**Kick-off: rotating grab for 11 to 15 t excavators**

Our customer rents out attachments. It wants a hydraulic rotating grab with two toothed jaws for 11 to 15 t excavators, to sort demolition waste, load stone and timber, and clear trenches. Renters change weekly, handle it roughly and bring it back dirty. We plan 120 a year.

**What it must do**
- Carry 3,000 kg. Drivers also hold a load out with the grab lying level and bounce it, so count twice the static load there.
- Open to at least 1,500 mm between the tips.
- Hold rubble down to 150 mm, and grip uneven loads.
- Press with at least 7 kN at either jaw's tips, anywhere in the travel, at the lowest grip pressure.
- Open or close fully within 2.5 s at the lowest grip flow.
- Turn without end at 15 to 25 rpm, whatever flow the carrier is set to.
- Turn a full load lying 250 mm off centre with the grab tilted 10°.
- Keep its grip if a hose bursts.

**Limits**
- 900 kg at most.
- 1,800 mm tall at most with the jaws shut, to load over truck sides.
- 650 mm wide at most across the jaws, for trenches.

**What it fits**
- Coupler: two 55 mm pins, 270 mm apart, 230 mm between the bosses. Other couplers will follow; changing over must not open an oil line.
- Grip circuit: 180 to 230 bar, 60 to 90 L/min.
- Rotation circuit: 120 to 140 bar, 40 to 70 L/min.
- Both are double-acting, with flat-face hose couplers to ISO 16028. There is no electric supply.

**Conditions**

It lives outdoors in mud, rain and dust, and gets greased when someone remembers. Teeth must be changeable on site with a hammer and drift.

**Design reasoning**

**What the loads come to**

The worst case is a full load with the rotation axis level. The load's centre lies about 0.8 m below the slewing ring: 29.4 kN × 0.8 m × 2 = 47 kN m. The moving parts, about 600 kg at 0.5 m, add 6 kN m. The ring must bear 53 kN m, together with 3,600 kg × 9.81 × 2 = 71 kN of radial load.

Turning the offset load on a 10° tilt takes 29.4 kN × 0.25 m × sin 10° = 1.28 kN m.

**Layout**

From the top: a bolt-on head, a fixed housing with the motor inside, a slewing ring, a turntable, and two jaws on pivots 154 mm apart.

| Choice | Taken | Rejected, and why |
|---|---|---|
| Jaw drive | One ram per jaw, no timing link | One central ram. With this stroke it is 435 mm long and stands where the load goes. Timed jaws also stop at the first high spot of an uneven load. |
| Ram anchors | Two 25 mm inner cheeks that hold anchors and pivots | Separate lugs under the turntable. 191 kN × 76 mm, shared to both sides of a 122 mm strip of 25 mm plate, gives 571 MPa. |
| Gearing | Inside the ring | Outside. The teeth run in mud, and the motor stands out past the turntable. |
| Motor | On the fixed side | On the turntable. The swivel would need four oil passages, not two. |
| Tines | Three and two, crossing | Two and one. The gap between plates would be 170 mm, and 150 mm rubble falls through. |

With five tines the widest gap between crossed plates is 88 − 15 = 73 mm.

**Sizing the rams**

The ram's lever about the pivot is shortest when the jaws are open: 73 mm on the wide jaw. A 90 mm bore at 180 bar pushes with 114.5 kN, which gives 8.3 kN at the tips, 998 mm from the pivot. An 80 mm bore gives 6.6 kN and fails.

At 60 L/min the freer jaw may take 45 L/min and leave 15 for the other. The last jaw then shuts after 1.2 + 0.8 = 2.0 s. A 100 mm bore needs 2.5 s and leaves no margin.

Each barrel carries its own balance valve, joined to the cap end by a steel pipe, so no hose holds the load. The valve is rated at 50 L/min. Regulators pass 45 L/min closing and 30 L/min opening, so at most 30 × 6,362 / 3,986 = 48 L/min leaves the cap end. Without them, one jaw opening alone on 90 L/min would send 144 L/min through it.

The valve relieves at 300 bar, which is 191 kN. Among the pieces that feel it:
- Barrel, 110 over 90 mm: 152 MPa at the bore.
- Anchor pin, 49.8 mm: 244 MPa in bending.
- Ram pin in the jaw: 295 MPa, reckoned to the middle of its bosses. This is close to the yield of C45, so the ram and anchor pins are of quenched and tempered 42CrMo4, which yields at 650 MPa.

**Turning**

A 315 cm³ orbital motor drives 13 teeth into 52, module 5. At the lowest supply, with 10 bar lost in the regulator, it gives 11 MPa × 315 / 2π × 0.85 × 4 × 0.95 = 1.78 kN m. A 200 cm³ motor would give 1.13 kN m and stall.

Unregulated, 70 L/min would spin the grab at 56 rpm. Regulators of 27 L/min hold it to 27 / 0.315 / 4 = 21 rpm.

The pinion's tooth load acts about 50 mm below a needle bearing in the motor pedestal. The bearing takes the side load, but the overhang still bends the motor's shaft, with about 20 kN × 50 mm = 1.0 kN m at the bearing when it stalls at 140 bar. Bearing seat and motor register are bored in one chucking so that they line up.

The ring is a sealed four-point ball bearing, 420 mm across, good for 69 kN m static.

**Oil to the jaws**

A fixed spindle runs in a turning swivel body with two galleries and three rotary seals. Two manifolds feed four short hoses to the rams. All hoses are two-braid, with least bend radii of 100 mm (DN16) and 65 mm (DN10). The supply hoses are clamped at the housing flange.

**Pieces at 120 a year**

This volume suits plate cut from files and welded in jigs. Patterns or dies for the jaws would serve few parts.

| Pieces | Material | Process, and what it asks |
|---|---|---|
| Head, housing, turntable, cheeks | S355 | Laser-cut, welded; seats machined after welding |
| Folded end walls and guards | S355 | Laser-cut and folded; open bends |
| Tine plates, doublers, ribs, bellies | Wear steel 450 HB | Plasma or laser, welded with preheat; bellies rolled |
| Jaw lugs, webs, spine plates | S355 | Laser-cut |
| Bosses, collars, pivot tubes | S355 | Turned, reamed in line after welding |
| Head and pivot pins | C45 | Turned, induction-hardened, ground |
| Ram and anchor pins | 42CrMo4 | Bought quenched and tempered; turned, induction-hardened, ground |
| Bushes, pinion | 16MnCr5 | Turned, carburised, ground; pinion hobbed |
| Barrels | S355 tube | Ports welded on first, then threaded and finished |
| Rods | 42CrMo4 | Turned, ground, hard-chromed |
| Pistons, glands, spindle | C45 | Turned |
| Swivel body and sleeve | Ductile iron | Turned from cast tube |
| Manifolds | S355 | Milled from bar |

Doublers sit only at tines and roots, which keeps the mass down.

Bought: slewing ring, motor, relief block, balance valves, seals, hoses, couplers, and teeth with their adapters.

**Assembly and service**

1. Weld, ream, face and paint the frames.
2. Bolt swivel body and ring to the turntable, and the manifolds to the swivel body.
3. Fit pedestal, motor and pinion in the housing, and bolt it to the ring. The flange overhangs these screws, so they need an angled key.
4. Lower the spindle in from above and fit its end plate and fork.
5. Pin the rams, then the jaws.
6. Set the head on two dowels and twelve M16 bolts, and clamp the hoses.

For another coupler, only the head comes off. For new swivel seals, the spindle then lifts out through the flange, once its hoses, end plate and fork are off. There are ten grease nipples. Teeth are held by a cross pin with a snap ring.

**Check against the brief**

| Target | Verdict |
|---|---|
| 3,000 kg, level, doubled | Missed when the lower jaw alone holds it: 35 kN m, and its valve holds 21.6 shut and 13.9 wide open. The single load is held only with the jaws well closed. Ring: 53 of 69 kN m, to be confirmed with the radial load. Welded structure to be tested. |
| Opening 1,500 mm | Met: 1,650 mm |
| 150 mm rubble, uneven loads | To be tested; widest gap between crossed plates 73 mm |
| 7 kN at the tips | To be tested with greased pins: 8.3 kN at worst, about 7.3 kN after pin friction at a coefficient of 0.15. Dry pins may miss it, so the larger rams for the level load must reach 7 kN on dry pins too. |
| 2.5 s | Met with the rams as drawn: 2.0 s at worst; the larger rams would take at least 3.2 s unless rod-end oil is fed back, and are still to be timed |
| Endless, 15 to 25 rpm | Met: 21 rpm less leakage |
| Offset load at 10° | To be tested: 1.78 against 1.28 kN m, but friction in ring and seals and the motor's weaker starting torque take much of the margin; so is bending of the motor's shaft. Both must first be worked out with the motor's maker; if they fall short, the drive needs a larger motor or a second pinion bearing |
| Hose burst | Met: valve and steel pipe on each barrel |
| 900 kg | Met as drawn: 795 kg, which leaves 105 kg for larger rams, pins and ring |
| 1,800 mm shut | Met: about 1,590 mm |
| 650 mm wide | Met: 545 mm from the turntable's edge to the pivot pins' far ends; the housing's corners sweep 574 mm |
| Coupler and its change | Met for 55 mm pins, drawn 270.5 mm apart for 270, with 230 mm between the bosses; the hoses stay on the housing. 65 mm pins need another head |
| Oil circuits, ISO 16028 couplers | Met, without electrics; opening takes only 60 L/min and turning 27 L/min, and the carrier must spill the rest. While turning, that is up to 43 L/min × 14 MPa = 10 kW of heat; the customer has yet to say whether the carriers can cool it |
| Mud and rain | To be tested, with the wear of the steel bushes when greasing is forgotten |
| Teeth changed on site | Met: hammer and drift knock out the 12 mm cross pin, with 140 mm free between teeth |

**Weak spots**

The model doesn't yet have the changes that this section requires before release: it still has the 90 mm rams with their valves, pins and plates, and the present rods, ring and screws, and it lacks the feed of rod-end oil to the cap ends.

- **Level load.** Held on the lower jaw alone, the load needs 29.4 kN × 0.6 m = 17.6 kN m of the 21.6 that the valve holds with the jaws shut; wide open, the valve holds only 13.9. The doubled load needs 35 kN m, and the jaw's own weight adds to that, so a hard bounce opens the relief and the jaw sags. Before release, larger rams, with valves, pins and plates to match, must let either jaw alone hold 35 kN m plus its own doubled weight at every opening at which it can grip a full load, and keep the grab within 900 kg. They need at least 35 / 21.6 = 1.6 times the area and would shut in 2.0 × 1.6 = 3.2 s, so to keep to 2.5 s, rod-end oil must be fed back to the cap ends until the jaws meet the load.
- **Prying.** 63 kN sideways at the shut tips uses up the ring's 69 kN m by tilting alone. On the back of the shut narrow jaw, 30 kN at the tips pulls its ram with 265 kN and puts 295 × 265 / 191 = 409 MPa into the ram pin. C45 would bend; 42CrMo4 holds, but a harder push can still bend it. A warning stencilled on the housing, which the model doesn't have yet, and the manual must both tell renters not to pry. Some will, so before release the ram, anchor and pivot pins, like rods, ring and screws, must be thick enough to bear a 15 t carrier's hardest push at the tips from any side.
- **Stops.** The rams have no cushions; only the regulators soften their stops. The pistons still strike at up to 125 mm/s. Before release that blow must be worked out for cap rings, glands and pins, and cushions added if they can't bear it.
- **Rotation hold.** Trapped oil is the only brake, so a tilted load may creep. With the axis level, a full load about 0.1 m off centre opens the 140 bar reliefs, at 2.8 kN m, and swings down. The customer must be asked whether that will do; if not, the turntable needs a brake.
- **Ram hoses.** The wide jaw's pair passes close under the turntable when fully open, and the narrow jaw's pair may brush its side plates. Both need a trial fit on the larger rams.

design.py (build123d, millimetres) builds the pieces and their assembly, and ends with product, the parts list, where each made piece names the folder of its shop programs. Part 1 of 3:

FILE: design.py
"""Rotating five-tine grab for 11 to 15 t excavators: bolt-on head, rotator, turntable and two ram-driven jaws."""
import math
from collections import namedtuple
from types import SimpleNamespace

from build123d import *


S355, WEAR, C45, CASE, IRON = "structural steel S355", "wear steel 450 HB", "steel C45", "case-hardening steel 16MnCr5", "ductile iron"
ALLOY = "alloy steel 42CrMo4"  # quenched and tempered as sold

# ---------------------------------------------------------------- holes and threads
X, Y, Z = Vector(1, 0, 0), Vector(0, 1, 0), Vector(0, 0, 1)
SIDES = (-1, 1)
Screw = namedtuple("Screw", "d pitch core clear")
M8, M10 = Screw(8, 1.25, 6.8, 9), Screw(10, 1.5, 8.5, 11)
M12, M16 = Screw(12, 1.75, 10.2, 13.5), Screw(16, 2, 14, 17.5)
M8F, M16F = Screw(8, 1, 7, 9), Screw(16, 1.5, 14.5, 17.5)
M30F, M96F = Screw(30, 2, 28, 33), Screw(96, 2, 94, 98)
G38, G12 = Screw(16.66, 1.337, 15.25, 17), Screw(20.96, 1.814, 19, 21)  # ISO 228 ports, G3/8 and G1/2
Drilling = namedtuple("Drilling", "at way d depth thread length flat sink", defaults=(None, 0, False, 0))
DRILL_POINT = 140
LEAD = 1  # lead-in chamfer of seats and spigots
PLATE_WELD, BOSS_WELD = 8, 6  # fillet legs; every bolt's seat lies beyond their toes


def tapped(at, way, thread, length, depth=None):
    return Drilling(at, way, thread.core, depth or length + 3 * thread.pitch, thread, length)


def spot_face(at, way, d, depth):
    return Drilling(at, way, d, depth, flat=True)


def polar(radius, angle, centre=(0, 0)):
    return (centre[0] + radius * math.cos(math.radians(angle)), centre[1] + radius * math.sin(math.radians(angle)))


# ---------------------------------------------------------------- main axes
OPENING = 1650
PIVOT_X, PIVOT_Z = 77, 652
ANCHOR_X, ANCHOR_Z = 190, 704  # the rams' pins under the turntable

# ---------------------------------------------------------------- pins, bosses, bushes
PIN_BORE, PIN_PLAY, PIN_CHAMFER, PIN_PROUD = 50, 0.2, 2, 4
BOSS_D, BOSS_H, COLLAR_H, BOSS_EDGE = 78, 13, 30, 2
BOSS_SPIGOT_D, BOSS_SPIGOT_L, WELD_PLAY = 66, 25, 0.3
BOSS_HOLE = BOSS_SPIGOT_D + WELD_PLAY
KEEPER_SEAT, KEEPER_SEAT_D = 37, 22  # the cross bolt's spot faces
KEEPER_Z = BOSS_WELD + 1 + KEEPER_SEAT_D / 2
LOCK_L, LOCK_W, LOCK_T, LOCK_EDGE, LOCK_SCREW_X, LOCK_SCREW_Y = 76, 32, 8, 17, 34, 25  # the anchor pin's keeper plate
LOCK_SLOT_AT, LOCK_SLOT_W, LOCK_SLOT_FLOOR = 11, LOCK_T + 0.4, LOCK_EDGE - 0.3
LOCK_WASHER_BORE, LOCK_WASHER_D, LOCK_WASHER_T = 10.7, 16.6, 2.5  # DIN 25201 wedge-lock pairs under the keeper screws
BUSH_D, BUSH_L, BUSH_PRESS, BUSH_GROOVE, BUSH_HOLE = 60, 70, 0.08, 6, 4
DUST_SEAL_W, END_PLAY, LIP = 5, 1, 0.55
THRUST_D, THRUST_T, THRUST_BUSH_L = 79, 10, 40  # the flanged outer bushes of the pivots

# ---------------------------------------------------------------- turntable and slewing ring
TABLE_D, TABLE_Z, TABLE_T = 536, 780, 25
PILOT_H, PILOT_PLAY, SEAT_W = 2, 0.2, 50  # the faced seats of the ring
CHEEK_Y, CHEEK_T, CHEEK_TOP, CHEEK_R = 218, 25, 110, 55
SHIELD_HALF, SHIELD_TOP, SHIELD_WAIST, SHIELD_POINT = 38, 110, 62, 32  # above the pivots
DIMPLE_D, DIMPLE_DROP = 32, 20
EYE_D, EYE_W, EYE_FLAT = 100, BUSH_L, 40
INNER_CHEEK_Y, LUG_T, ANCHOR_R = EYE_W / 2 + 1, 25, 55
SWIVEL_WINDOW_HALF, BARREL_RELIEF_X = 72, 142  # of the inner cheeks
RING_D, RING_H, RING_STEP, RING_GAP = 420, 54, 6, 3
TRACK_D, BALL_D = 347, 22  # 44 balls bear a static tilting moment of 69 kN m (ISO 76)
RING_Z = TABLE_Z + TABLE_T - PILOT_H
RING_PILOT_D, OUTER_PCD, INNER_PCD, RING_THREAD = 280, 394, 300, 26
INNER_SEAT_D, OUTER_SEAT_D = RING_PILOT_D - PILOT_PLAY, TRACK_D + RING_GAP - PILOT_PLAY
RING_NIPPLE_ANGLE = -49
OUTER_BOLTS = [polar(OUTER_PCD / 2, 9 * k) for k in range(40) if k % 20 not in (5, 6, 14, 15)]  # none at the walls and their welds
INNER_BOLTS = [polar(INNER_PCD / 2, half + angle) for half in (0, 180)
               for angle in (-6, 6, *[90 + 9.5 * k for k in range(-6, 7)])]  # two between the inner cheeks at each end

# ---------------------------------------------------------------- rotator housing
FOOT_D, FOOT_T, EAR_X, EAR_Y, EAR_W = 436, 25, 196, 172, 48
FOOT_Z = RING_Z + RING_H - PILOT_H
FLOOR_Z = FOOT_Z + FOOT_T
WALL_H, WALL_Y, WALL_T, WINDOW_HALF = 202, 134, 20, 48
WALL_FOOT_X, WALL_TOP_X, WALL_KNEE = 180, 211, 55
END_T, END_TOP_X, END_LEAN, END_FOLD, END_RADIUS = 15, 205, 16, 12, 45
END_BAND, END_WINDOW, END_FOLD_AT, END_LEG_FROM, END_LEG_TO = 106, 95, 110, 72, 106
FLANGE_L, FLANGE_W, FLANGE_T = 430, 390, 20
FLANGE_Z = FLOOR_Z + WALL_H
GUSSET_T, GUSSET_X, GUSSET_W, GUSSET_H = 12, 188, 34, 46
SIDE_BOLTS = [(x, side * (WALL_Y + WALL_T + PLATE_WELD + M16.d)) for side in SIDES for x in (-165, -85, 85, 165)]
END_BOLTS, REAR_BOLTS = [(165, side * 105) for side in SIDES], [(-192, side * 62) for side in SIDES]
FLANGE_NUT_H, NUT_NOTCH_W, NUT_NOTCH_H = 14.1, 25, 27  # the rear wall's notches keep their nuts from turning
DOWELS, DOWEL_D, DOWEL_L = [(0, side * 142) for side in SIDES], 16, 24
CLAMP_L, CLAMP_T, CLAMP_REACH, CLAMP_GAP, CAP_EAR = 136, 15, 22, 2, 10
CLAMP_Y, CLAMP_Z, CLAMP_SCREWS = FLANGE_W / 2 + CLAMP_REACH, FLANGE_Z - 2, (-59, 40)
GRIP_HOSE_D, TURN_HOSE_D, RAM_HOSE_D, WRAP_D, WRAP_T, WRAP_PITCH = 25.5, 18, 16, 29, 1.5, 20
GRIP_HOSE_X, TURN_HOSE_X = 2, -32
GROMMET_D, GROMMET_LIP_D, GROMMET_LIP_T = 24, 28, 2  # lines the clamp round the bare rotation hose

# ---------------------------------------------------------------- head: two-pin face for the carrier's coupler
HEAD_Z = FLANGE_Z + 2 * FLANGE_T
HEAD_PIN_BORE, HEAD_PINS = 55, ((-170, 135), (100, 118))  # above the head base
HEAD_Y, HEAD_T, HEAD_R, HEAD_DIP_R, HEAD_FROM, HEAD_TO = 130, 25, 60, 190, -203, 192
HEAD_BOSS_D, HEAD_BOSS_T, HEAD_BOSS_H, HEAD_COLLAR_H, HEAD_KEEPER_Z = 102, 8, 15, 34, 22
HEAD_SPIGOT_D, HEAD_RING_T, HEAD_GUSSET_X, HEAD_GUSSET_H = 76, 15, 126, 38
HEAD_RIB_X, HEAD_RIB_L, HEAD_RIB_T, HEAD_RIB_SLOPE = -163, 56, 10, 30

# ---------------------------------------------------------------- rotation drive
MODULE, PINION_TEETH, RING_TEETH, SHIFT, BACKLASH = 5, 13, 52, 0.3, 0.2
MOTOR_X = -MODULE * (RING_TEETH - PINION_TEETH) / 2
PEDESTAL_D, PEDESTAL_H, PEDESTAL_SPIGOT_D, PEDESTAL_SPIGOT_L, PEDESTAL_BORE = 138, 45, 90, 24, 62
PEDESTAL_BOLTS = [(end * 16, side * 57) for side in SIDES for end in SIDES]
PEDESTAL_NIPPLE_Z = 25
PEDESTAL_FLAT = 55  # clears the spindle and its O-ring
MOTOR_SEAT, MOTOR_CHANNEL = 34, 98  # the motor stands in a channel across the pedestal
MOTOR_Z = FLOOR_Z + MOTOR_SEAT
MOTOR_SPIGOT_D, MOTOR_SPIGOT_L, MOTOR_PCD = 82.5, 7, 106.4  # SAE A four-bolt face
MOTOR_BOLTS = [polar(MOTOR_PCD / 2, 45 + 90 * k) for k in range(4)]
MOTOR_SQUARE, MOTOR_FLANGE_T, MOTOR_D, MOTOR_L, MOTOR_PAD_Y, MOTOR_PORT_Z = 96, 14, 94, 179, 50, 89
SHAFT_D, SHAFT_L, SHAFT_SHOULDER, KEY_W, KEY_H, KEY_L, KEYWAY_TO = 32, 58, 9, 10, 8, 45, 19.3  # DIN 6885 key
NEEDLE_BORE, NEEDLE_D, NEEDLE_W, NEEDLE_Z = 55, 68, 35, -18  # NK 55/35
CIRCLIP_D, CIRCLIP_T, CIRCLIP_GROOVE = 71, 2.5, 2.65  # DIN 472
PINION_W, PINION_L, WASHER_D, WASHER_T, WASHER_RECESS = 44, 97, 42, 6, 15
PINION_D, JOURNAL_D = MODULE * (PINION_TEETH + 2 + 2 * SHIFT), NEEDLE_BORE - 0.03
PINION_Z = MOTOR_Z - SHAFT_SHOULDER - PINION_L
RELIEF_T, RELIEF_PORT_X, RELIEF_FEEDS = 40, TURN_HOSE_X - MOTOR_X, (13, -13)
RELIEF_BOLTS = [(end * 21, side * 26) for side in SIDES for end in SIDES]

# ---------------------------------------------------------------- swivel and manifolds
SWIVEL_D, SWIVEL_H, SWIVEL_FLAT, SWIVEL_SEAT_D, SWIVEL_RECESS = 130, 86, 52, 80, 3
SWIVEL_Z = TABLE_Z - SWIVEL_H
SWIVEL_BOLTS, SWIVEL_SINK = [(end * 48, side * 18) for side in SIDES for end in SIDES], 12
CLOSE_Z, OPEN_Z, GALLERY_D, GALLERY_W, OILWAY_D = 60, 28, 70, 14, 14  # above the body's foot
ROTARY_SEALS, ROTARY_D, ROTARY_GROOVE_D, ROTARY_W = (12, 44, 76), 60, 71, 4.2  # ISO 7425-2 grooves in the body
WAIST_D, WAIST_W, WAIST_RAMP = 57, 15, 4  # keep the edges of the spindle's cross holes below the seals' lips
SWIVEL_BORE, SPINDLE_D = ROTARY_D + 0.3, ROTARY_D - 0.06
SPINDLE_HEAD_D, SPINDLE_FLAT, SPINDLE_PLAY = 76, 32, 0.5
SWIVEL_BANDS, SWIVEL_BAND_W = (2.5, 96), 4  # ISO 10766 guide bands
SPINDLE_TOP, SPINDLE_PORT_Z, SPINDLE_FLAT_Z, SPINDLE_WAY_Y = 272, 242, 184, 12
SPINDLE_SHOULDER = SWIVEL_H + TABLE_T - 1
WEATHER_Z, WEATHER_CORD, WEATHER_GROOVE_D, WEATHER_GROOVE_W = 174, 7, 68.5, 8  # keeps rain off the gears
WEATHER_LEAD_L, WEATHER_LEAD_ANGLE = 7, 14  # the taper that leads that O-ring into the housing foot
WEATHER_MOUTH_D = SWIVEL_SEAT_D + 2 * WEATHER_LEAD_L * math.tan(math.radians(WEATHER_LEAD_ANGLE))
END_PLATE_D, END_PLATE_T, END_PLATE_BOLT_X = 69, 8, 17
PLUG_L, PLUG_COLLAR_D, PLUG_COLLAR_H, PLUG_SEAT_D, PLUG_SINK = 12, 22, 5, 23, 5.5  # ISO 9974 plugs and their seats, M16 x 1.5
FORK_T, FORK_HALF, FORK_FROM, FORK_TO, FORK_BOLTS = 12, 52, -15, 84, [(64, side * 30) for side in SIDES]
BLOCK_W, BLOCK_H, BLOCK_L, OUTLET_Y = 76, 80, 68, 54
BLOCK_BOLTS = [(end * 28, z) for z in (11, 60) for end in SIDES]
BRANCHES, BRANCH_D = ((-10, CLOSE_Z), (10, OPEN_Z)), 10  # one ram's closing oil and the other's opening oil
FACE_RING_D, FACE_CORD, FACE_RECESS = 22, 2, 1.5  # O-ring seats
FERRULE_L, SMALL_FERRULE_L = 56, 48

# ---------------------------------------------------------------- rams: lengths from the barrel's eye, retracted
RAM_CLOSED, STROKE, BORE, ROD_D, BARREL_D = 435, 142, 90, 55, 110
CAP_T, CAP_NECK, CAP_SPIGOT, BARREL_L, BARREL_THREAD, RELIEF_W = 42, 20, 3, 278, 24, 4
CAP_NECK_D, STOP_RING_D, STOP_RING_BORE = 60, 80, 56  # the piston bottoms on the cap's ring
EYE_ROOT_D, EYE_BEVEL, BARREL_ROOT_D, BARREL_BEVEL = 16, 14, 92, 5  # weld grooves, filled from the root
BARREL_AT = EYE_FLAT + CAP_T
GLAND_AT, ROD_AT = BARREL_AT + BARREL_L, BARREL_AT + CAP_SPIGOT
GLAND_FLANGE, GLAND_THREAD, GLAND_LAND, GLAND_L, GLAND_NOSE_D, GLAND_RING_Z = 14, 20, 45, 57, 74, -39
PISTON_L, PISTON_NUT_H, RUN_GAP = 43, 30, 0.6
PISTON_AT = GLAND_AT - GLAND_L - STROKE - PISTON_L
ROD_L, ROD_TAIL, ROD_THREAD = RAM_CLOSED - EYE_FLAT - ROD_AT, PISTON_AT + PISTON_L - ROD_AT, PISTON_AT - ROD_AT
ROD_GROUND_D, ROD_SEAT_D = ROD_D - 0.08, 32
PISTON_SEAL_D, PISTON_SEAL_W, BAND_T, PISTON_BAND_W, PISTON_BANDS = 74.5, 6.3, 1.5, 10, (4, 29)  # ISO 7425
ROD_SEAL_D, ROD_SEAL_W, ROD_SEAL_Z, ROD_BAND_W, ROD_BAND_Z, WIPER_D, WIPER_W = 65, 8, -8, 20, -40, 65, 5  # ISO 5597
CORD, CORD_DEPTH, CORD_GROOVE = 3, 2.35, 4  # static O-rings
BACK_UP_T = 1.4  # ISO 3601-4 back-up ring on the air side of the gland's O-ring
PORTS, PORT_D, PORT_H, PORT_SEAT, PORT_BORE, BANJO_Z = (112, 309), 32, 16, 52, 10, 13
PORT_RELIEF_D, PORT_RELIEF_W, PORT_RAMP = 91.5, 11, 2  # the piston seal passes clear of the rod-end port's edge
VALVE_FROM, VALVE_TO, VALVE_W, VALVE_PORT_X = -18, 88, 60, 69  # the balance valve, from its hollow bolt
VALVE_WING_L, VALVE_WING_W, VALVE_REGULATORS = 58, 26, (-3, 25)  # its wing, with the two flow regulators
ELBOW_RISE, ELBOW_REACH, ELBOW_DIP = 38, 50, 10  # the elbows are turned toward the barrel, to leave their hoses slack
HOSE_ARCH, HOSE_ARCH_WAY = (70, 60, 77), (1, 0.4, -0.2)  # where a ram hose passes the barrel's eye
PIPE_D, PIPE_WALL, PIPE_SOCKET, PIPE_NUT_L, BANJO_REACH = 12, 1.5, 15, 20, 38
PIPE_AT = PORTS[0] + BANJO_REACH - PIPE_SOCKET
PIPE_L = PORTS[1] - VALVE_TO - PIPE_NUT_L + PIPE_SOCKET - PIPE_AT
ROD_NIPPLE_ANGLE, BARREL_NIPPLE_ANGLE = 135, -105

# ---------------------------------------------------------------- jaws: outward and upward from their pivots
SIDE_T, DOUBLER_T, RIB_T, SPLICE_T, LAND, ROOT_GAP = 30, 15, 25, 15, 8, 2
BELLY_R, BELLY_T, WEB_T, WEB_DROP, WEB_BACK = 580, 25, 25, 90, 35
SPINE_Y, SPINE_T, SPINE_R, SPINE_NOSE = 95, 25, 53, 65  # inner plates of the wide jaw
TOOTH_L, TOOTH_W, TOOTH_TIP, TOOTH_PIN_D, TOOTH_PIN_DROP = 146, 66, 8, 12, 20
ADAPTER_H, ADAPTER_W, NOSE_L = 18, 68, 58
Leg = namedtuple("Leg", "way length root tip back")  # from the tine's middle: inner face at root and tip, outer face at the tip
LEGS, LEG_BEVEL, LEG_GAP = (Leg(-1, 50, 21, 32, 46), Leg(1, 84, 19, 25, 38)), 9, 0.5
RETAINER_BORE, RETAINER_D, RETAINER_T, RETAINER_POCKET = 11.3, 14.5, 7, 16
TINE_X, TINE_END, TINE_HALF = OPENING / 2 - PIVOT_X + TOOTH_TIP / 2, TOOTH_L + ADAPTER_H - PIVOT_Z, 34
SPLICE_W, SPLICE_L, CLEAT_L, CLEAT_W, CLEAT_T, CLEAT_UP = 32, 92, 58, 16, 6, 96
JAW_LUG_Y, JAW_LUG_R, BAR_D, BAR_OFFSET, SLEEVE_D, SLEEVE_L = INNER_CHEEK_Y + BOSS_H, 52, 45, (116, -38), 60, 14
TUBE_D, TUBE_RING_D, TUBE_RING_T, TUBE_FROM = 80, 96, 14, INNER_CHEEK_Y + LUG_T + 3
TUBE_L = CHEEK_Y - THRUST_T - END_PLAY - TUBE_FROM
TUBE_NIPPLE_ANGLE, TUBE_NIPPLE_AT, PIVOT_BUSH_L = -100, 94, 45
GUARD_T, GUARD_RADIUS, GUARD_SCOOP_HALF, GUARD_SCOOP_R = 10, 25, 52, 140
RIB_TOP, RIB_NOSE, RIB_SLOPE = ((652, -112), (624, -130)), 8, 30
ANCHOR = (ANCHOR_X - PIVOT_X, ANCHOR_Z - PIVOT_Z)
NARROW = SimpleNamespace(
    name="narrow", way=1, side_y=88, tines=(-103, 103), root_r=55, heel=14, ram_angle=-14.5,
    saddle=(130, 57), hump=(288, 134), shoulder=(642, -15), back_r=730, inner_r=BELLY_R,
    belly_centre=(175, -690), belly_from=101, belly_to=61, belly_half=134, web_l=185,
    guard_from=42, guard_l=298, guard_half=58, guard_angle=45, guard_leg=38, guard_rake=20)
WIDE = SimpleNamespace(
    name="wide", way=-1, side_y=185, tines=(-207, 0, 207), root_r=66, heel=26, ram_angle=-11,
    saddle=(145, 68), hump=(284, 154), shoulder=(655, 16), back_r=820, inner_r=470,
    belly_centre=(200, -662), belly_from=103, belly_to=62.5, belly_half=223, web_l=108,
    guard_from=40, guard_l=305, guard_half=122, guard_angle=13, guard_leg=62, guard_rake=8)
BELLY_NOTCH_HALF, BELLY_NOTCH_ANGLE = 142, 4.5  # lets the narrow jaw's heel pass


def ram_pin(jaw):
    return polar(RAM_CLOSED, jaw.ram_angle, ANCHOR)


def bar_centre(jaw):
    return (ram_pin(jaw)[0] + BAR_OFFSET[0], ram_pin(jaw)[1] + BAR_OFFSET[1])


def swing(jaw):
    """Degrees by which a full stroke closes the jaw."""
    a, b = math.hypot(*ANCHOR), math.hypot(*ram_pin(jaw))
    opened, shut = (math.acos((a * a + b * b - c * c) / (2 * a * b)) for c in (RAM_CLOSED, RAM_CLOSED + STROKE))
    return math.floor(100 * math.degrees(shut - opened)) / 100


# ---------------------------------------------------------------- hole patterns
def keeper_holes(z):
    seats = [spot_face((side * BOSS_D / 2, 0, z), -side * X, KEEPER_SEAT_D, BOSS_D / 2 - KEEPER_SEAT) for side in SIDES]
    return seats + [Drilling((side * KEEPER_SEAT, 0, z), -side * X, M10.clear, 16) for side in SIDES]


def pin_hole(d, keeper):
    return [Drilling((d / 2, 0, keeper), -X, M10.clear, d + 1)]


def centre_holes(length):
    return [Drilling((0, 0, z), way, 4, 4.5, sink=8) for z, way in ((0, Z), (length, -Z))]


def eye_holes(angle):
    return [tapped((*polar(EYE_D / 2, angle), 0), -Vector(*polar(1, angle)), M8F, 9, (EYE_D - BUSH_D) / 2 + 2)]


HEAD_BASE_HOLES = [*[Drilling((*p, FLANGE_T), -Z, M16.clear, FLANGE_T + 1) for p in SIDE_BOLTS + REAR_BOLTS + END_BOLTS],
                   *[Drilling((*p, 0), Z, DOWEL_D + 0.1, DOWEL_L / 2 + 1.5, flat=True, sink=DOWEL_D + 2 * LEAD) for p in DOWELS]]
FLANGE_HOLES = [*[Drilling((*p, FLANGE_T), -Z, M16.clear, FLANGE_T + 1) for p in SIDE_BOLTS + REAR_BOLTS],
                *[tapped((*p, FLANGE_T), -Z, M16, FLANGE_T + 4) for p in END_BOLTS],
                *[Drilling((*p, FLANGE_T), -Z, DOWEL_D, DOWEL_L / 2 + 1.5, flat=True, sink=DOWEL_D + 2 * LEAD) for p in DOWELS]]
FOOT_HOLES = [*[Drilling((*p, 0), Z, M12.clear, FOOT_T + 1) for p in OUTER_BOLTS],
              *[tapped((MOTOR_X + x, y, 0), Z, M10, FOOT_T + 3) for x, y in PEDESTAL_BOLTS],
              *[tapped((*p, 0), Z, M10, FOOT_T + 3) for p in FORK_BOLTS]]
TABLE_HOLES = [*[Drilling((*p, TABLE_T), -Z, M12.clear, TABLE_T + 1) for p in INNER_BOLTS],
               *[tapped((*p, TABLE_T), -Z, M10, TABLE_T + 3) for p in SWIVEL_BOLTS]]
CHEEK_HOLES = [Drilling((0, -DIMPLE_DROP, CHEEK_T), -Z, 12, 11)]
LOCK_HOLES = [tapped((end * (ANCHOR_X - LOCK_SCREW_X), ANCHOR[1] + side * LOCK_SCREW_Y, 0), Z, M10, LUG_T + 3) for end in SIDES for side in SIDES]
SADDLE_HOLES = [tapped((x, CLAMP_GAP / 2, CLAMP_T / 2), Y, M8, CLAMP_REACH + 2) for x in CLAMP_SCREWS]
CAP_HOLES = [Drilling((x, -CLAMP_GAP / 2, CLAMP_T / 2), -Y, M8.clear, CAP_EAR + 1) for x in CLAMP_SCREWS]
PEDESTAL_HOLES = [*[tapped((*p, MOTOR_SEAT), -Z, M12, 20) for p in MOTOR_BOLTS],
                  *[Drilling((*p, PEDESTAL_H), -Z, M10.clear, PEDESTAL_H + 1) for p in PEDESTAL_BOLTS],
                  tapped((-PEDESTAL_D / 2, 0, PEDESTAL_NIPPLE_Z), X, M8F, 9, 41)]
SWIVEL_HOLES = [*[spot_face((*p, 0), Z, 18, SWIVEL_SINK) for p in SWIVEL_BOLTS], *[Drilling((*p, 0), Z, M10.clear, SWIVEL_H + 1) for p in SWIVEL_BOLTS],
                *[tapped((x, side * SWIVEL_FLAT, z), -side * Y, M8, 15) for side in SIDES for x, z in BLOCK_BOLTS],
                *[Drilling((side * x, side * SWIVEL_FLAT, z), -side * Y, BRANCH_D, 22) for side in SIDES for x, z in BRANCHES]]
SPINDLE_WAYS = [tapped((0, side * SPINDLE_WAY_Y, z), way, M16F, PLUG_L + 3, SPINDLE_TOP / 2)
                for z, way in ((SPINDLE_TOP, -Z), (PLUG_SINK - SPINDLE_PLAY, Z)) for side in SIDES]  # the two oilways, plugged at both ends
BLOCK_WAY = tapped((BRANCHES[0][0], OUTLET_Y, PLUG_SINK), Z, M16F, PLUG_L + 3, CLOSE_Z + 6 - PLUG_SINK)
SPINDLE_HOLES = [*[spot_face((0, side * SPINDLE_WAY_Y, -SPINDLE_PLAY), Z, PLUG_SEAT_D, PLUG_SINK) for side in SIDES], *SPINDLE_WAYS,
                 *[tapped((end * END_PLATE_BOLT_X, 0, -SPINDLE_PLAY), Z, M8, 15) for end in SIDES],
                 *[tapped((0, side * SPINDLE_FLAT, SPINDLE_PORT_Z), -side * Y, G12, 16, 21) for side in SIDES],
                 *[Drilling((0, side * WAIST_D / 2, z), -side * Y, OILWAY_D, WAIST_D / 2 - SPINDLE_WAY_Y) for side, z in zip(SIDES, (CLOSE_Z, OPEN_Z))]]
BLOCK_HOLES = [*[Drilling((x, 0, z), Y, M8.clear, BLOCK_L + 1) for x, z in BLOCK_BOLTS],
               *[spot_face((x, 0, z), Y, FACE_RING_D, FACE_RECESS) for x, z in BRANCHES],
               *[Drilling((x, 0, z), Y, BRANCH_D, OUTLET_Y + 3) for x, z in BRANCHES],
               *[tapped((end * BLOCK_W / 2, OUTLET_Y, OPEN_Z), -end * X, G38, 14) for end in SIDES],
               *[Drilling((end * BLOCK_W / 2, OUTLET_Y, OPEN_Z), -end * X, 12, 30) for end in SIDES],
               spot_face((*BLOCK_WAY.at[:2], 0), Z, PLUG_SEAT_D, PLUG_SINK), BLOCK_WAY]
STOP_RING_HOLES = [Drilling((0, side * STOP_RING_D / 2, PORTS[0] - EYE_FLAT - 10), -side * Y, PORT_BORE, 14) for side in SIDES]
BARREL_HOLES = [*[spot_face((0, BARREL_D / 2, at - BARREL_AT), -Y, PORT_D + 1, BARREL_D / 2 - PORT_SEAT) for at in PORTS],
                *[Drilling((0, PORT_SEAT, at - BARREL_AT), -Y, PORT_BORE, 9) for at in PORTS]]
GLAND_HOLES = [Drilling((*polar(42, 45 + 90 * k), GLAND_FLANGE), -Z, 8, 8) for k in range(4)]  # for a pin spanner
PORT_HOLES = [tapped((0, 0, PORT_H), -Z, G38, PORT_H + 3)]
TUBE_HOLES = [tapped((TUBE_D / 2, 0, TUBE_NIPPLE_AT), -X, M8F, 9, 13)]
JIG_HOLES = [Drilling((*polar(78, 20, ram_pin(WIDE)), SIDE_T), -Z, 12, SIDE_T + 1)]
BUSH_HOLES = [Drilling((BUSH_D / 2, 0, BUSH_L / 2), -X, BUSH_HOLE, 7)]

# Pins: diameter, length, and the distance of the cross hole or slot from the keeper end.
KEEPER_END = COLLAR_H - KEEPER_Z + PIN_PROUD
PIN_D = PIN_BORE - PIN_PLAY
PIVOT_PIN = (PIN_D, 2 * (CHEEK_Y + CHEEK_T) + COLLAR_H + PIN_PROUD, KEEPER_END)
ANCHOR_PIN = (PIN_D, 2 * (INNER_CHEEK_Y + LUG_T) + LOCK_T / 2 + LOCK_SLOT_AT + PIN_PROUD, LOCK_SLOT_AT)
NARROW_PIN = (PIN_D, 2 * (NARROW.side_y + SIDE_T + COLLAR_H + PIN_PROUD), KEEPER_END)
WIDE_PIN = (PIN_D, 2 * (WIDE.side_y + SIDE_T + COLLAR_H + PIN_PROUD), KEEPER_END)
HEAD_PIN = (HEAD_PIN_BORE - PIN_PLAY, 2 * (HEAD_Y + HEAD_T) + HEAD_COLLAR_H + HEAD_BOSS_H, HEAD_COLLAR_H - HEAD_KEEPER_Z + 2)


# ================================================================ sketches and features that pieces share
def outline(*steps, holes=()):
    """A closed outline through corners (x, y) or (x, y, rounding). A number between two corners is the radius of
    an arc, positive if it turns clockwise. holes: (x, y, diameter)."""
    corners = [step for step in steps if isinstance(step, tuple)]
    with BuildSketch(mode=Mode.PRIVATE) as sketch:
        with BuildLine():
            here, radius = steps[0][:2], 0
            for step in (*steps[1:], steps[0]):
                if not isinstance(step, tuple):
                    radius = step
                    continue
                if radius:
                    RadiusArc(here, step[:2], radius)
                else:
                    Line(here, step[:2])
                here, radius = step[:2], 0
        make_face()
        for x, y, rounding in (corner for corner in corners if len(corner) == 3):
            fillet(sketch.vertices().sort_by_distance((x, y, 0))[0], rounding)
        for x, y, d in holes:
            with Locations((x, y)):
                Circle(d / 2, mode=Mode.SUBTRACT)
    return sketch.sketch


def turned(*corners):
    """Half the section of a round piece, through corners (diameter, z) or (diameter, z, chamfer)."""
    with BuildSketch(Plane.XZ, mode=Mode.PRIVATE) as sketch:
        with BuildLine():
            Polyline([(corner[0] / 2, corner[1]) for corner in corners], close=True)
        make_face()
        for d, z, size in (corner for corner in corners if len(corner) == 3):
            chamfer(sketch.vertices().sort_by_distance((d / 2, z, 0))[0], size)
    return sketch.sketch


def band(inner, outer, start, width):
    """The section of a plain ring or groove."""
    return turned((inner, start), (outer, start), (outer, start + width), (inner, start + width))


def sector(inner, outer, start, end, centre=(0, 0)):
    """The section of a bend, anticlockwise from start to end."""
    return outline(polar(outer, start, centre), -outer, polar(outer, end, centre),
                   polar(inner, end, centre), inner, polar(inner, start, centre))


def hexagon(flats, z=0):
    with BuildSketch(Plane.XY.offset(z), mode=Mode.PRIVATE) as sketch:
        RegularPolygon(flats / 2, 6, major_radius=False)
    return sketch.sketch


def drill(holes):
    """Cuts drilled and tapped holes into the piece that is being built."""
    tools = []
    for hole in holes:
        point = 0 if hole.flat else hole.d / 2 / math.tan(math.radians(DRILL_POINT / 2))
        entry = [(hole.thread.d, 0), (hole.thread.d, hole.length), (hole.d, hole.length)] if hole.thread else [(hole.d, 0)]
        if hole.sink:
            entry = [(hole.sink, 0), (hole.d, (hole.sink - hole.d) / 2)]
        section = turned((0, 0), *entry, (hole.d, hole.depth), (0, hole.depth + point))
        tools.append(Plane(hole.at, z_dir=hole.way) * Solid.revolve(section.face(), 360, Axis.Z))
    add(tools, mode=Mode.SUBTRACT)


def gear(teeth, root, tip, thinning):
    """Involute teeth at 20 degrees, between the radii root and tip; the first tooth points along +x."""
    pressure = math.radians(20)
    base = MODULE * teeth / 2 * math.cos(pressure)
    half = (math.pi / 2 + 2 * SHIFT * math.tan(pressure) - thinning / MODULE) / teeth + math.tan(pressure) - pressure
    start = max(root, base)
    radii = [start + (tip - start) * share for share in (0, 0.1, 0.3, 0.6, 1)]
    flank = [(r, math.degrees(half - math.tan(math.acos(base / r)) + math.acos(base / r))) for r in radii]
    with BuildSketch(mode=Mode.PRIVATE) as sketch:
        with BuildLine():
            for middle in (360 * k / teeth for k in range(teeth)):
                for side in SIDES:
                    Spline([polar(r, middle + side * angle) for r, angle in flank])
                    if root < base:
                        Line(polar(root, middle + side * flank[0][1]), polar(base, middle + side * flank[0][1]))
                RadiusArc(polar(tip, middle - flank[-1][1]), polar(tip, middle + flank[-1][1]), -tip)
                RadiusArc(polar(root, middle + flank[0][1]), polar(root, middle + 360 / teeth - flank[0][1]), -root)
        make_face()
        if root < base:
            fillet([v for v in sketch.vertices() if math.hypot(v.X, v.Y) < root + 0.01], 0.38 * MODULE)
    return sketch.sketch


# ================================================================ head
def make_head_base():
    with BuildPart() as base:
        with BuildSketch():
            RectangleRounded(FLANGE_L, FLANGE_W, 8)
        extrude(amount=FLANGE_T)
        drill(HEAD_BASE_HOLES)
    return base.part


def make_head_cheek():
    rear, front = HEAD_PINS
    lean = math.degrees(math.atan2(front[1] - rear[1], front[0] - rear[0]))
    dip = math.degrees(math.acos(math.dist(rear, front) / 2 / (HEAD_R + HEAD_DIP_R)))
    with BuildPart() as cheek:
        extrude(outline((HEAD_FROM, 0), (HEAD_TO, 0), polar(HEAD_R, 16, front), -HEAD_R, polar(HEAD_R, 180 + lean - dip, front),
                        HEAD_DIP_R, polar(HEAD_R, lean + dip, rear), -HEAD_R, polar(HEAD_R, 193, rear),
                        holes=[(*pin, HEAD_SPIGOT_D + WELD_PLAY) for pin in HEAD_PINS]), HEAD_T)
    return cheek.part


def make_head_gusset():
    with BuildPart() as gusset:
        extrude(outline((0, 0), (GUSSET_W, 0), (GUSSET_W, 6), (8, HEAD_GUSSET_H), (0, HEAD_GUSSET_H)), GUSSET_T)
    return gusset.part


def make_head_rib():
    with BuildPart() as rib:
        Box(HEAD_RIB_L, 2 * HEAD_Y, HEAD_RIB_T, align=(Align.MIN, Align.CENTER, Align.MIN))
    return rib.part


def head_boss_section(height):
    inside = -HEAD_T - HEAD_RING_T
    return turned((HEAD_PIN_BORE, inside, LEAD), (HEAD_SPIGOT_D, inside, LEAD), (HEAD_SPIGOT_D, 0), (HEAD_BOSS_D, 0),
                  (HEAD_BOSS_D, HEAD_BOSS_T, BOSS_EDGE), (BOSS_D, HEAD_BOSS_T), (BOSS_D, height, BOSS_EDGE), (HEAD_PIN_BORE, height, LEAD))


def make_head_boss():
    with BuildPart() as boss:
        revolve(head_boss_section(HEAD_BOSS_H))
    return boss.part


def make_head_collar():
    with BuildPart() as collar:
        revolve(head_boss_section(HEAD_COLLAR_H))
        drill(keeper_holes(HEAD_KEEPER_Z))
    return collar.part


def weld_ring(inner, outer, length):
    with BuildPart() as ring:
        revolve(turned((inner + WELD_PLAY, 0, LEAD), (outer, 0), (outer, length, BOSS_EDGE), (inner + WELD_PLAY, length, LEAD)))
    return ring.part


def make_head_ring():
    return weld_ring(HEAD_SPIGOT_D, HEAD_BOSS_D, HEAD_RING_T)


def pin_blank(d, length):
    with BuildPart() as bar:
        revolve(turned((0, 0), (d, 0, PIN_CHAMFER), (d, length, PIN_CHAMFER), (0, length)))
    return bar.part


def pin(d, length, keeper):
    with BuildPart() as bar:
        add(pin_blank(d, length))
        drill(pin_hole(d, keeper) + centre_holes(length))
    return bar.part


def make_head_pin():
    return pin(*HEAD_PIN)


# ================================================================ rotator housing
def make_top_flange():
    hatch = [(165, -50, 20), (165, 50, 20), (125, 115, 20), (-125, 115, 20)]  # the motor goes in here
    with BuildPart() as flange:
        with BuildSketch():
            RectangleRounded(FLANGE_L, FLANGE_W, 8)
        extrude(amount=FLANGE_T)
        extrude(outline(*hatch, *[(-x, -y, r) for x, y, r in hatch]), FLANGE_T, mode=Mode.SUBTRACT)
        drill(FLANGE_HOLES)
    return flange.part


def make_side_wall():
    with BuildPart() as wall:
        extrude(outline((WINDOW_HALF, 0), (WALL_FOOT_X, 0), (WALL_FOOT_X, WALL_KNEE, 150), (WALL_TOP_X, WALL_H), (WINDOW_HALF, WALL_H)), WALL_T)
    return wall.part


END_TOP_Z = FLANGE_Z - END_T * math.sin(math.radians(END_LEAN))
END_PLANE = Plane((END_TOP_X, 0, END_TOP_Z), x_dir=-Y, z_dir=(-math.cos(math.radians(END_LEAN)), 0, math.sin(math.radians(END_LEAN))))
END_LEG_START = Pos(0, -END_FOLD_AT, END_RADIUS + END_T) * Rot(-END_FOLD, 0, 0) * Pos(0, 0, -END_RADIUS - END_T)
END_LEG = ((END_PLANE.location * END_LEG_START).position.Z - FLOOR_Z) / math.cos(math.radians(END_LEAN + END_FOLD)) - 0.2


def end_wall_outline(drop, nuts=()):
    """The end wall's band, with its two legs down to drop, and a notch for each of the flange's nuts."""
    half = [(WALL_Y, 0), (WALL_Y, -END_BAND), (END_LEG_TO, -END_BAND, 3), (END_LEG_TO, -drop), (END_LEG_FROM, -drop), (END_LEG_FROM, -END_WINDOW, 8)]
    notch = [(-NUT_NOTCH_W / 2, 0), (-NUT_NOTCH_W / 2, -NUT_NOTCH_H, 4), (NUT_NOTCH_W / 2, -NUT_NOTCH_H, 4), (NUT_NOTCH_W / 2, 0)]
    return outline(*half, *[(-corner[0], *corner[1:]) for corner in reversed(half)], *[(y + corner[0], *corner[1:]) for _, y in nuts for corner in notch])


def end_wall(nuts=()):
    with BuildPart() as wall:
        extrude(end_wall_outline(END_FOLD_AT, nuts), END_T)
        for left, right in ((END_LEG_FROM, END_LEG_TO), (-END_LEG_TO, -END_LEG_FROM)):
            bend = sector(END_RADIUS, END_RADIUS + END_T, 270 - END_FOLD, 270, (-END_FOLD_AT, END_RADIUS + END_T))
            extrude(Plane.YZ.offset(left) * bend, right - left)
            extrude(END_LEG_START * outline((left, 0), (left, -END_LEG), (right, -END_LEG), (right, 0)), END_T)
    return wall.part


def make_end_wall():
    return end_wall()


def make_rear_wall():
    return end_wall(REAR_BOLTS)


def make_housing_gusset():
    with BuildPart() as gusset:
        extrude(outline((0, 0), (0, -GUSSET_H), (8, -GUSSET_H), 45, (GUSSET_W, -10), (GUSSET_W, 0)), GUSSET_T)
    return gusset.part


def make_housing_foot():
    with BuildPart() as foot:
        with BuildSketch() as plan:
            Circle(FOOT_D / 2)
            with Locations([(0, side * (EAR_Y - EAR_W / 2)) for side in SIDES]):
                RectangleRounded(2 * EAR_X, EAR_W, 8)
            fillet([v for v in plan.vertices() if abs(math.hypot(v.X, v.Y) - FOOT_D / 2) < 0.01 and abs(v.Y) > 1], 3)
        extrude(amount=FOOT_T)
        revolve(band(OUTER_SEAT_D, OUTER_SEAT_D + 2 * SEAT_W, 0, PILOT_H), mode=Mode.SUBTRACT)  # the outer ring's seat
        drill([spot_face((0, 0, 0), Z, SWIVEL_SEAT_D, FOOT_T), spot_face((MOTOR_X, 0, 0), Z, PEDESTAL_SPIGOT_D, FOOT_T)])
        revolve(turned((SWIVEL_SEAT_D, FOOT_T - WEATHER_LEAD_L), (WEATHER_MOUTH_D, FOOT_T), (SWIVEL_SEAT_D, FOOT_T)), mode=Mode.SUBTRACT)
        drill(FOOT_HOLES)
    return foot.part


def hose_seats():
    with BuildSketch(mode=Mode.PRIVATE) as seats:
        for x, d in ((GRIP_HOSE_X, WRAP_D + 0.2), (TURN_HOSE_X, GROMMET_D)):
            with Locations((x, 0)):
                Circle(d / 2)
    return seats.sketch


def make_hose_saddle():
    with BuildPart() as saddle:
        extrude(outline((-CLAMP_L / 2, CLAMP_GAP / 2, 2), (CLAMP_L / 2, CLAMP_GAP / 2, 8), (CLAMP_L / 2, CLAMP_REACH), (-CLAMP_L / 2, CLAMP_REACH)), CLAMP_T)
        extrude(hose_seats(), CLAMP_T, mode=Mode.SUBTRACT)
        drill(SADDLE_HOLES)
    return saddle.part


def make_hose_cap():
    face, ear, back = -CLAMP_GAP / 2, -CLAMP_GAP / 2 - CAP_EAR, -WRAP_D / 2 - CAP_EAR
    left, right = CLAMP_SCREWS
    with BuildPart() as cap:
        extrude(outline((left - 9, face), (left - 9, ear, 2), (left + 9, ear), (left + 18, back, 10), (right - 22, back, 10),
                        (right - 10, ear), (right + 12, ear, 2), (right + 12, face)), CLAMP_T)
        extrude(hose_seats(), CLAMP_T, mode=Mode.SUBTRACT)
        drill(CAP_HOLES)
    return cap.part


def make_hose_grommet():
    """Its lips cover the cut edges of saddle and cap, and its mouths flare where the hose bends away."""
    foot, top = -GROMMET_LIP_T, CLAMP_T + GROMMET_LIP_T
    with BuildPart() as grommet:
        # The slit by which it goes over the hose is drawn shut
        revolve(turned((TURN_HOSE_D, foot, LEAD), (GROMMET_LIP_D, foot, LEAD), (GROMMET_LIP_D, top, LEAD), (TURN_HOSE_D, top, LEAD)))
        revolve(band(GROMMET_D, GROMMET_LIP_D, 0, CLAMP_T), mode=Mode.SUBTRACT)
    return grommet.part


# ================================================================ rotation drive
def pedestal_blank():
    """The motor's register and the needle bearing's seat open to the same end, so that one cut bores them in line."""
    foot, spigot, recess = -PEDESTAL_SPIGOT_L, PEDESTAL_SPIGOT_D - 0.1, MOTOR_SEAT - MOTOR_SPIGOT_L - 1
    with BuildPart() as pedestal:
        revolve(turned((PEDESTAL_BORE, foot, LEAD), (spigot, foot, LEAD), (spigot, 0), (PEDESTAL_D, 0, LEAD), (PEDESTAL_D, PEDESTAL_H, LEAD),
                       (MOTOR_SPIGOT_D + 2, PEDESTAL_H), (MOTOR_SPIGOT_D + 2, MOTOR_SEAT), (MOTOR_SPIGOT_D, MOTOR_SEAT - LEAD), (MOTOR_SPIGOT_D, recess),
                       (NEEDLE_D, recess, LEAD), (NEEDLE_D, NEEDLE_Z), (PEDESTAL_BORE, NEEDLE_Z)))
        revolve(band(PEDESTAL_BORE, CIRCLIP_D, NEEDLE_Z + NEEDLE_W, CIRCLIP_GROOVE), mode=Mode.SUBTRACT)
    return pedestal.part


def make_pedestal():
    with BuildPart() as pedestal:
        add(pedestal_blank())
        with Locations((0, 0, MOTOR_SEAT)):
            Box(PEDESTAL_D + 2, MOTOR_CHANNEL, PEDESTAL_H, align=(Align.CENTER, Align.CENTER, Align.MIN), mode=Mode.SUBTRACT)
        split(bisect_by=Plane.YZ.offset(PEDESTAL_FLAT), keep=Keep.BOTTOM)
        drill(PEDESTAL_HOLES)
    return pedestal.part


def pinion_section():
    return turned((WASHER_D + 1, 0), (PINION_D, 0, LEAD), (PINION_D, PINION_W, LEAD), (JOURNAL_D, PINION_W, LEAD), (JOURNAL_D, PINION_L, LEAD),
                  (SHAFT_D, PINION_L, 0.5), (SHAFT_D, WASHER_RECESS), (WASHER_D + 1, WASHER_RECESS, 0.5))


def make_pinion():
    with BuildPart() as pinion:
        revolve(pinion_section())
        extrude(gear(PINION_TEETH, PINION_D / 2 - 2.25 * MODULE, PINION_D / 2 + 0.5, BACKLASH), PINION_L, mode=Mode.INTERSECT)
        Box(KEYWAY_TO, KEY_W, PINION_L, align=(Align.MIN, Align.CENTER, Align.MIN), mode=Mode.SUBTRACT)
    return pinion.part


def make_pinion_washer():
    with BuildPart() as washer:
        revolve(band(M8.clear, WASHER_D, 0, WASHER_T))
    return washer.part


def make_outer_ring():
    with BuildPart() as ring:
        revolve(turned((TRACK_D + RING_GAP, RING_STEP), (RING_D, RING_STEP, 1.5), (RING_D, RING_H, LEAD), (TRACK_D + RING_GAP, RING_H, 0.5)))
        with Locations((0, 0, RING_H / 2)):
            Torus(TRACK_D / 2, BALL_D / 2 + 0.05, mode=Mode.SUBTRACT)
        drill(OUTER_RING_HOLES)
    return ring.part


def make_inner_ring():
    pitch_r = MODULE * (RING_TEETH / 2 + SHIFT)
    with BuildPart() as ring:
        revolve(turned((0, PILOT_H + 2), (RING_PILOT_D, PILOT_H + 2), (RING_PILOT_D, 0, 0.5), (TRACK_D - RING_GAP, 0, LEAD),
                       (TRACK_D - RING_GAP, RING_H - RING_STEP), (0, RING_H - RING_STEP)))
        with Locations((0, 0, RING_H / 2)):
            Torus(TRACK_D / 2, BALL_D / 2 - 0.05)  # the row of balls as one ring
        for z in (RING_STEP + 1, RING_H - RING_STEP - 5):
            revolve(band(TRACK_D - RING_GAP, TRACK_D + RING_GAP - 0.2, z, 4))  # lip seals
        extrude(Rot(0, 0, 180 / RING_TEETH) * gear(RING_TEETH, pitch_r - 0.9 * MODULE, pitch_r + 1.25 * MODULE, -BACKLASH), RING_H, mode=Mode.SUBTRACT)
        drill(INNER_RING_HOLES)
    return ring.part


RING_NIPPLE = tapped((*polar(RING_D / 2, RING_NIPPLE_ANGLE), RING_H / 2), -Vector(*polar(1, RING_NIPPLE_ANGLE)), M8F, 6, 6.5)
OUTER_RING_HOLES = [*[tapped((*p, RING_H), -Z, M12, RING_THREAD) for p in OUTER_BOLTS], RING_NIPPLE]
INNER_RING_HOLES = [tapped((*p, 0), Z, M12, RING_THREAD) for p in INNER_BOLTS]
MOTOR_HOLES = [*[tapped((x, MOTOR_PAD_Y, MOTOR_PORT_Z + z), -Y, M8, 13) for x, z in RELIEF_BOLTS],
               *[Drilling((0, MOTOR_PAD_Y, MOTOR_PORT_Z + z), -Y, 12, 20) for z in RELIEF_FEEDS],
               *[Drilling((*p, 0), Z, M12.clear, MOTOR_FLANGE_T) for p in MOTOR_BOLTS]]
SHAFT_HOLES = [tapped((0, 0, -SHAFT_SHOULDER - SHAFT_L), Z, M8, 22)]
RELIEF_PORTS = [tapped((RELIEF_PORT_X, 0, RELIEF_FEEDS[0]), Y, G38, 14, 24), tapped((RELIEF_PORT_X, RELIEF_T, RELIEF_FEEDS[1]), -Y, G38, 14, 24)]

def make_motor():
    with BuildPart() as motor:
        revolve(turned((0, -MOTOR_SPIGOT_L), (MOTOR_SPIGOT_D - 0.05, -MOTOR_SPIGOT_L, LEAD), (MOTOR_SPIGOT_D - 0.05, 0), (MOTOR_D, 0),
                       (MOTOR_D, MOTOR_L, 3), (0, MOTOR_L)))
        for z in (MOTOR_L - 52, MOTOR_L - 14):
            revolve(band(MOTOR_D - 2, MOTOR_D + 2, z, 1.5), mode=Mode.SUBTRACT)  # seams of the gear set
        with BuildSketch():
            RectangleRounded(MOTOR_SQUARE, MOTOR_SQUARE, 10)
        extrude(amount=MOTOR_FLANGE_T)
        with Locations((0, MOTOR_PAD_Y, MOTOR_PORT_Z)):
            Box(55, 20, 68, align=(Align.CENTER, Align.MAX, Align.CENTER))
        drill([spot_face((*p, MOTOR_FLANGE_T), Z, 20, MOTOR_L) for p in MOTOR_BOLTS])
        for k in range(7):
            extrude(Pos(*polar(32, 360 * k / 7)) * hexagon(13, MOTOR_L), 5)
        revolve(turned((0, -MOTOR_SPIGOT_L), (38.1, -MOTOR_SPIGOT_L), (38.1, 20), (44.1, 20), (44.1, 60), (0, 60)), mode=Mode.SUBTRACT)
        drill(MOTOR_HOLES)
    return motor.part


def key_outline():
    with BuildSketch(Plane.YZ.offset(SHAFT_D / 2 - 5), mode=Mode.PRIVATE) as sketch:
        with Locations((0, -SHAFT_SHOULDER - SHAFT_L / 2)):
            SlotOverall(KEY_L, KEY_W, rotation=90)
    return sketch.sketch


def make_motor_shaft():
    end = -SHAFT_SHOULDER - SHAFT_L
    with BuildPart() as shaft:
        revolve(turned((0, end), (SHAFT_D - 0.03, end, LEAD), (SHAFT_D - 0.03, -SHAFT_SHOULDER), (38, -SHAFT_SHOULDER), (38, 20.1),
                       (44, 20.1), (44, 59.9), (0, 59.9)))
        extrude(key_outline(), KEY_H, mode=Mode.SUBTRACT)
        drill(SHAFT_HOLES)
    return shaft.part


def make_key():
    with BuildPart() as key:
        extrude(key_outline(), KEY_H)
    return key.part


def make_relief_block():
    """Four cartridges: for each motor line a cross-port relief, and a flow regulator that meters in and lets out freely."""
    with BuildPart() as block:
        with Locations((-34, 0, 0)):
            Box(RELIEF_PORT_X + 52, RELIEF_T, 68, align=(Align.MIN, Align.MIN, Align.CENTER))
        for x in range(-18, 67, 28):
            extrude(Pos(x, RELIEF_T / 2) * hexagon(22, 34), 14)
            extrude(Pos(x, RELIEF_T / 2) * hexagon(13, 48), 16)
        drill([Drilling((x, 0, z), Y, M8.clear, RELIEF_T) for x, z in RELIEF_BOLTS] + RELIEF_PORTS)
        for z in RELIEF_FEEDS:
            drill([spot_face((0, 0, z), Y, FACE_RING_D, FACE_RECESS), Drilling((0, 0, z), Y, 12, 26),
                   Drilling((0, RELIEF_T / 2, z), X, 10, RELIEF_PORT_X)])
    return block.part


def plain_ring(inner, outer, width):
    with BuildPart() as ring:
        revolve(band(inner, outer, 0, width))
    return ring.part


def split_ring(inner, outer, width, gap):
    with BuildPart() as ring:
        revolve(band(inner, outer, 0, width), revolution_arc=360 - gap)
    return ring.part


def lip_seal(inner, outer, width, crest):
    """Drawn free: at the height crest its lips stand out into the two faces that they press on."""
    start, end = max(crest - 2, 0.5), min(crest + 2, width - 0.5)
    with BuildPart() as seal:
        revolve(turned((inner, 0), (outer, 0), (outer, start), (outer + 2 * LIP, crest), (outer, end), (outer, width),
                       (inner, width), (inner, end), (inner - 2 * LIP, crest), (inner, start)))
    return seal.part


def make_needle_bearing():
    return plain_ring(NEEDLE_BORE, NEEDLE_D, NEEDLE_W)


def make_circlip():
    return split_ring(PEDESTAL_BORE, CIRCLIP_D, CIRCLIP_T, 30)


# ================================================================ swivel and manifolds
def swivel_blank():
    floor = SWIVEL_H - SWIVEL_RECESS
    with BuildPart() as body:
        revolve(turned((SWIVEL_BORE, 0, 0.5), (SWIVEL_D, 0, LEAD), (SWIVEL_D, SWIVEL_H, LEAD), (SWIVEL_SEAT_D, SWIVEL_H, 0.5),
                       (SWIVEL_SEAT_D, floor), (SWIVEL_BORE, floor, LEAD)))
        for z in (OPEN_Z, CLOSE_Z):
            revolve(band(ROTARY_D, GALLERY_D, z - GALLERY_W / 2, GALLERY_W), mode=Mode.SUBTRACT)
        for z in ROTARY_SEALS:
            revolve(band(ROTARY_D, ROTARY_GROOVE_D, z - ROTARY_W / 2, ROTARY_W), mode=Mode.SUBTRACT)
        revolve(band(ROTARY_D, ROTARY_D + 2 * BAND_T, SWIVEL_BANDS[0], SWIVEL_BAND_W), mode=Mode.SUBTRACT)
    return body.part


def make_swivel_sleeve():
    """Centres the swivel body under the turntable, and is the spindle's upper bearing."""
    outside, foot = SWIVEL_SEAT_D - 0.1, SWIVEL_H - SWIVEL_RECESS
    with BuildPart() as sleeve:
        revolve(turned((SWIVEL_BORE, foot, 0.5), (outside, foot, 0.5), (outside, SPINDLE_SHOULDER, 0.5),
                       (SWIVEL_BORE + 3, SPINDLE_SHOULDER), (SWIVEL_BORE, SPINDLE_SHOULDER - 4)))
        revolve(band(ROTARY_D, ROTARY_D + 2 * BAND_T, SWIVEL_BANDS[1], SWIVEL_BAND_W), mode=Mode.SUBTRACT)
    return sleeve.part


def make_swivel_body():
    with BuildPart() as body:
        add(swivel_blank())
        Box(2 * SWIVEL_D, 2 * SWIVEL_FLAT, 3 * SPINDLE_SHOULDER, mode=Mode.INTERSECT)
        drill(SWIVEL_HOLES)
    return body.part


def spindle_blank():
    waist = [(SPINDLE_D, -WAIST_W / 2 - WAIST_RAMP), (WAIST_D, -WAIST_W / 2), (WAIST_D, WAIST_W / 2), (SPINDLE_D, WAIST_W / 2 + WAIST_RAMP)]
    with BuildPart() as spindle:
        revolve(turned((0, -SPINDLE_PLAY), (SPINDLE_D - 2, -SPINDLE_PLAY), (SPINDLE_D, SWIVEL_BANDS[0]),
                       *[(d, middle + z) for middle in (OPEN_Z, CLOSE_Z) for d, z in waist], (SPINDLE_D, SPINDLE_SHOULDER),
                       (SPINDLE_HEAD_D, SPINDLE_SHOULDER, 0.5), (SPINDLE_HEAD_D, SPINDLE_TOP, LEAD), (0, SPINDLE_TOP)))
        revolve(band(WEATHER_GROOVE_D, SWIVEL_SEAT_D, WEATHER_Z - WEATHER_GROOVE_W / 2, WEATHER_GROOVE_W), mode=Mode.SUBTRACT)
    return spindle.part


def make_spindle():
    with BuildPart() as spindle:
        add(spindle_blank())
        with Locations([(0, side * (SPINDLE_FLAT + 5), SPINDLE_FLAT_Z) for side in SIDES]):
            Box(SPINDLE_HEAD_D, 10, SPINDLE_TOP, align=(Align.CENTER, Align.CENTER, Align.MIN), mode=Mode.SUBTRACT)
        drill(SPINDLE_HOLES)
    return spindle.part


def make_swivel_end_plate():
    with BuildPart() as plate:
        with BuildSketch():
            Circle(END_PLATE_D / 2)
            with Locations([(end * END_PLATE_BOLT_X, 0) for end in SIDES]):
                Circle(M8.clear / 2, mode=Mode.SUBTRACT)
        extrude(amount=END_PLATE_T)
    return plate.part


def make_swivel_fork():
    slot, throat = SPINDLE_FLAT + 0.3, SPINDLE_HEAD_D / 2 + 2
    with BuildPart() as fork:
        extrude(outline((FORK_FROM, -FORK_HALF, 4), (FORK_TO, -FORK_HALF, 15), (FORK_TO, FORK_HALF, 15), (FORK_FROM, FORK_HALF, 4),
                        (FORK_FROM, slot, 4), (throat, slot, 8), (throat, -slot, 8), (FORK_FROM, -slot, 4),
                        holes=[(*p, FORK_T) for p in FORK_BOLTS]), FORK_T)
    return fork.part


def make_ram_manifold():
    with BuildPart() as block:
        Box(BLOCK_W, BLOCK_L, BLOCK_H, align=(Align.CENTER, Align.MIN, Align.MIN))
        drill(BLOCK_HOLES)
    return block.part


def make_rotary_seal():
    return lip_seal(SPINDLE_D, ROTARY_GROOVE_D, ROTARY_W, ROTARY_W / 2)


def make_swivel_band():
    return split_ring(ROTARY_D + 0.02, ROTARY_D + 2 * BAND_T, SWIVEL_BAND_W, 4)


# ================================================================ turntable frame
def make_turntable():
    with BuildPart() as table:
        revolve(band(SWIVEL_SEAT_D, TABLE_D, 0, TABLE_T))
        revolve(band(INNER_SEAT_D, INNER_SEAT_D + 2 * SEAT_W, TABLE_T - PILOT_H, PILOT_H), mode=Mode.SUBTRACT)  # the inner ring's seat
        drill(TABLE_HOLES)
    return table.part


def make_pivot_cheek():
    top, (x, y) = TABLE_Z - PIVOT_Z, polar(CHEEK_R, 10, (PIVOT_X, 0))
    with BuildPart() as cheek:
        extrude(outline((-PIVOT_X, -CHEEK_R), (PIVOT_X, -CHEEK_R), -CHEEK_R, (x, y), (CHEEK_TOP, top), (-CHEEK_TOP, top), (-x, y), -CHEEK_R,
                        holes=[(side * PIVOT_X, 0, BOSS_HOLE) for side in SIDES]), CHEEK_T)
        extrude(outline((0, SHIELD_POINT, 14), (SHIELD_HALF, SHIELD_WAIST, 20), (SHIELD_HALF, SHIELD_TOP, 13),
                        (-SHIELD_HALF, SHIELD_TOP, 13), (-SHIELD_HALF, SHIELD_WAIST, 20)), CHEEK_T, mode=Mode.SUBTRACT)
        drill(CHEEK_HOLES)
        with Locations(CHEEK_HOLES[0].at):
            Cone(0, DIMPLE_D / 2, DIMPLE_D / 2, align=(Align.CENTER, Align.CENTER, Align.MAX), mode=Mode.SUBTRACT)
    return cheek.part


def inner_cheek(anchor_hole):
    """Holds both ram anchors and both pivots, so that the rams' thrust stays in one plate and spares the turntable."""
    top, sill, anchor = TABLE_Z - PIVOT_Z, SWIVEL_Z - PIVOT_Z - 3, (ANCHOR_X, ANCHOR_Z - PIVOT_Z)
    with BuildPart() as cheek:
        extrude(outline((0, -CHEEK_R), (PIVOT_X, -CHEEK_R), -CHEEK_R, polar(CHEEK_R, -35, (PIVOT_X, 0)), (BARREL_RELIEF_X, anchor[1] - ANCHOR_R, 12),
                        polar(ANCHOR_R, -90, anchor), -ANCHOR_R, polar(ANCHOR_R, 22, anchor), (ANCHOR_X + 28, top),
                        (SWIVEL_WINDOW_HALF, top), (SWIVEL_WINDOW_HALF, sill, 12), (0, sill),
                        holes=[(PIVOT_X, 0, PIN_BORE), (*anchor, anchor_hole)]), LUG_T)
        mirror(about=Plane.YZ)
    return cheek.part
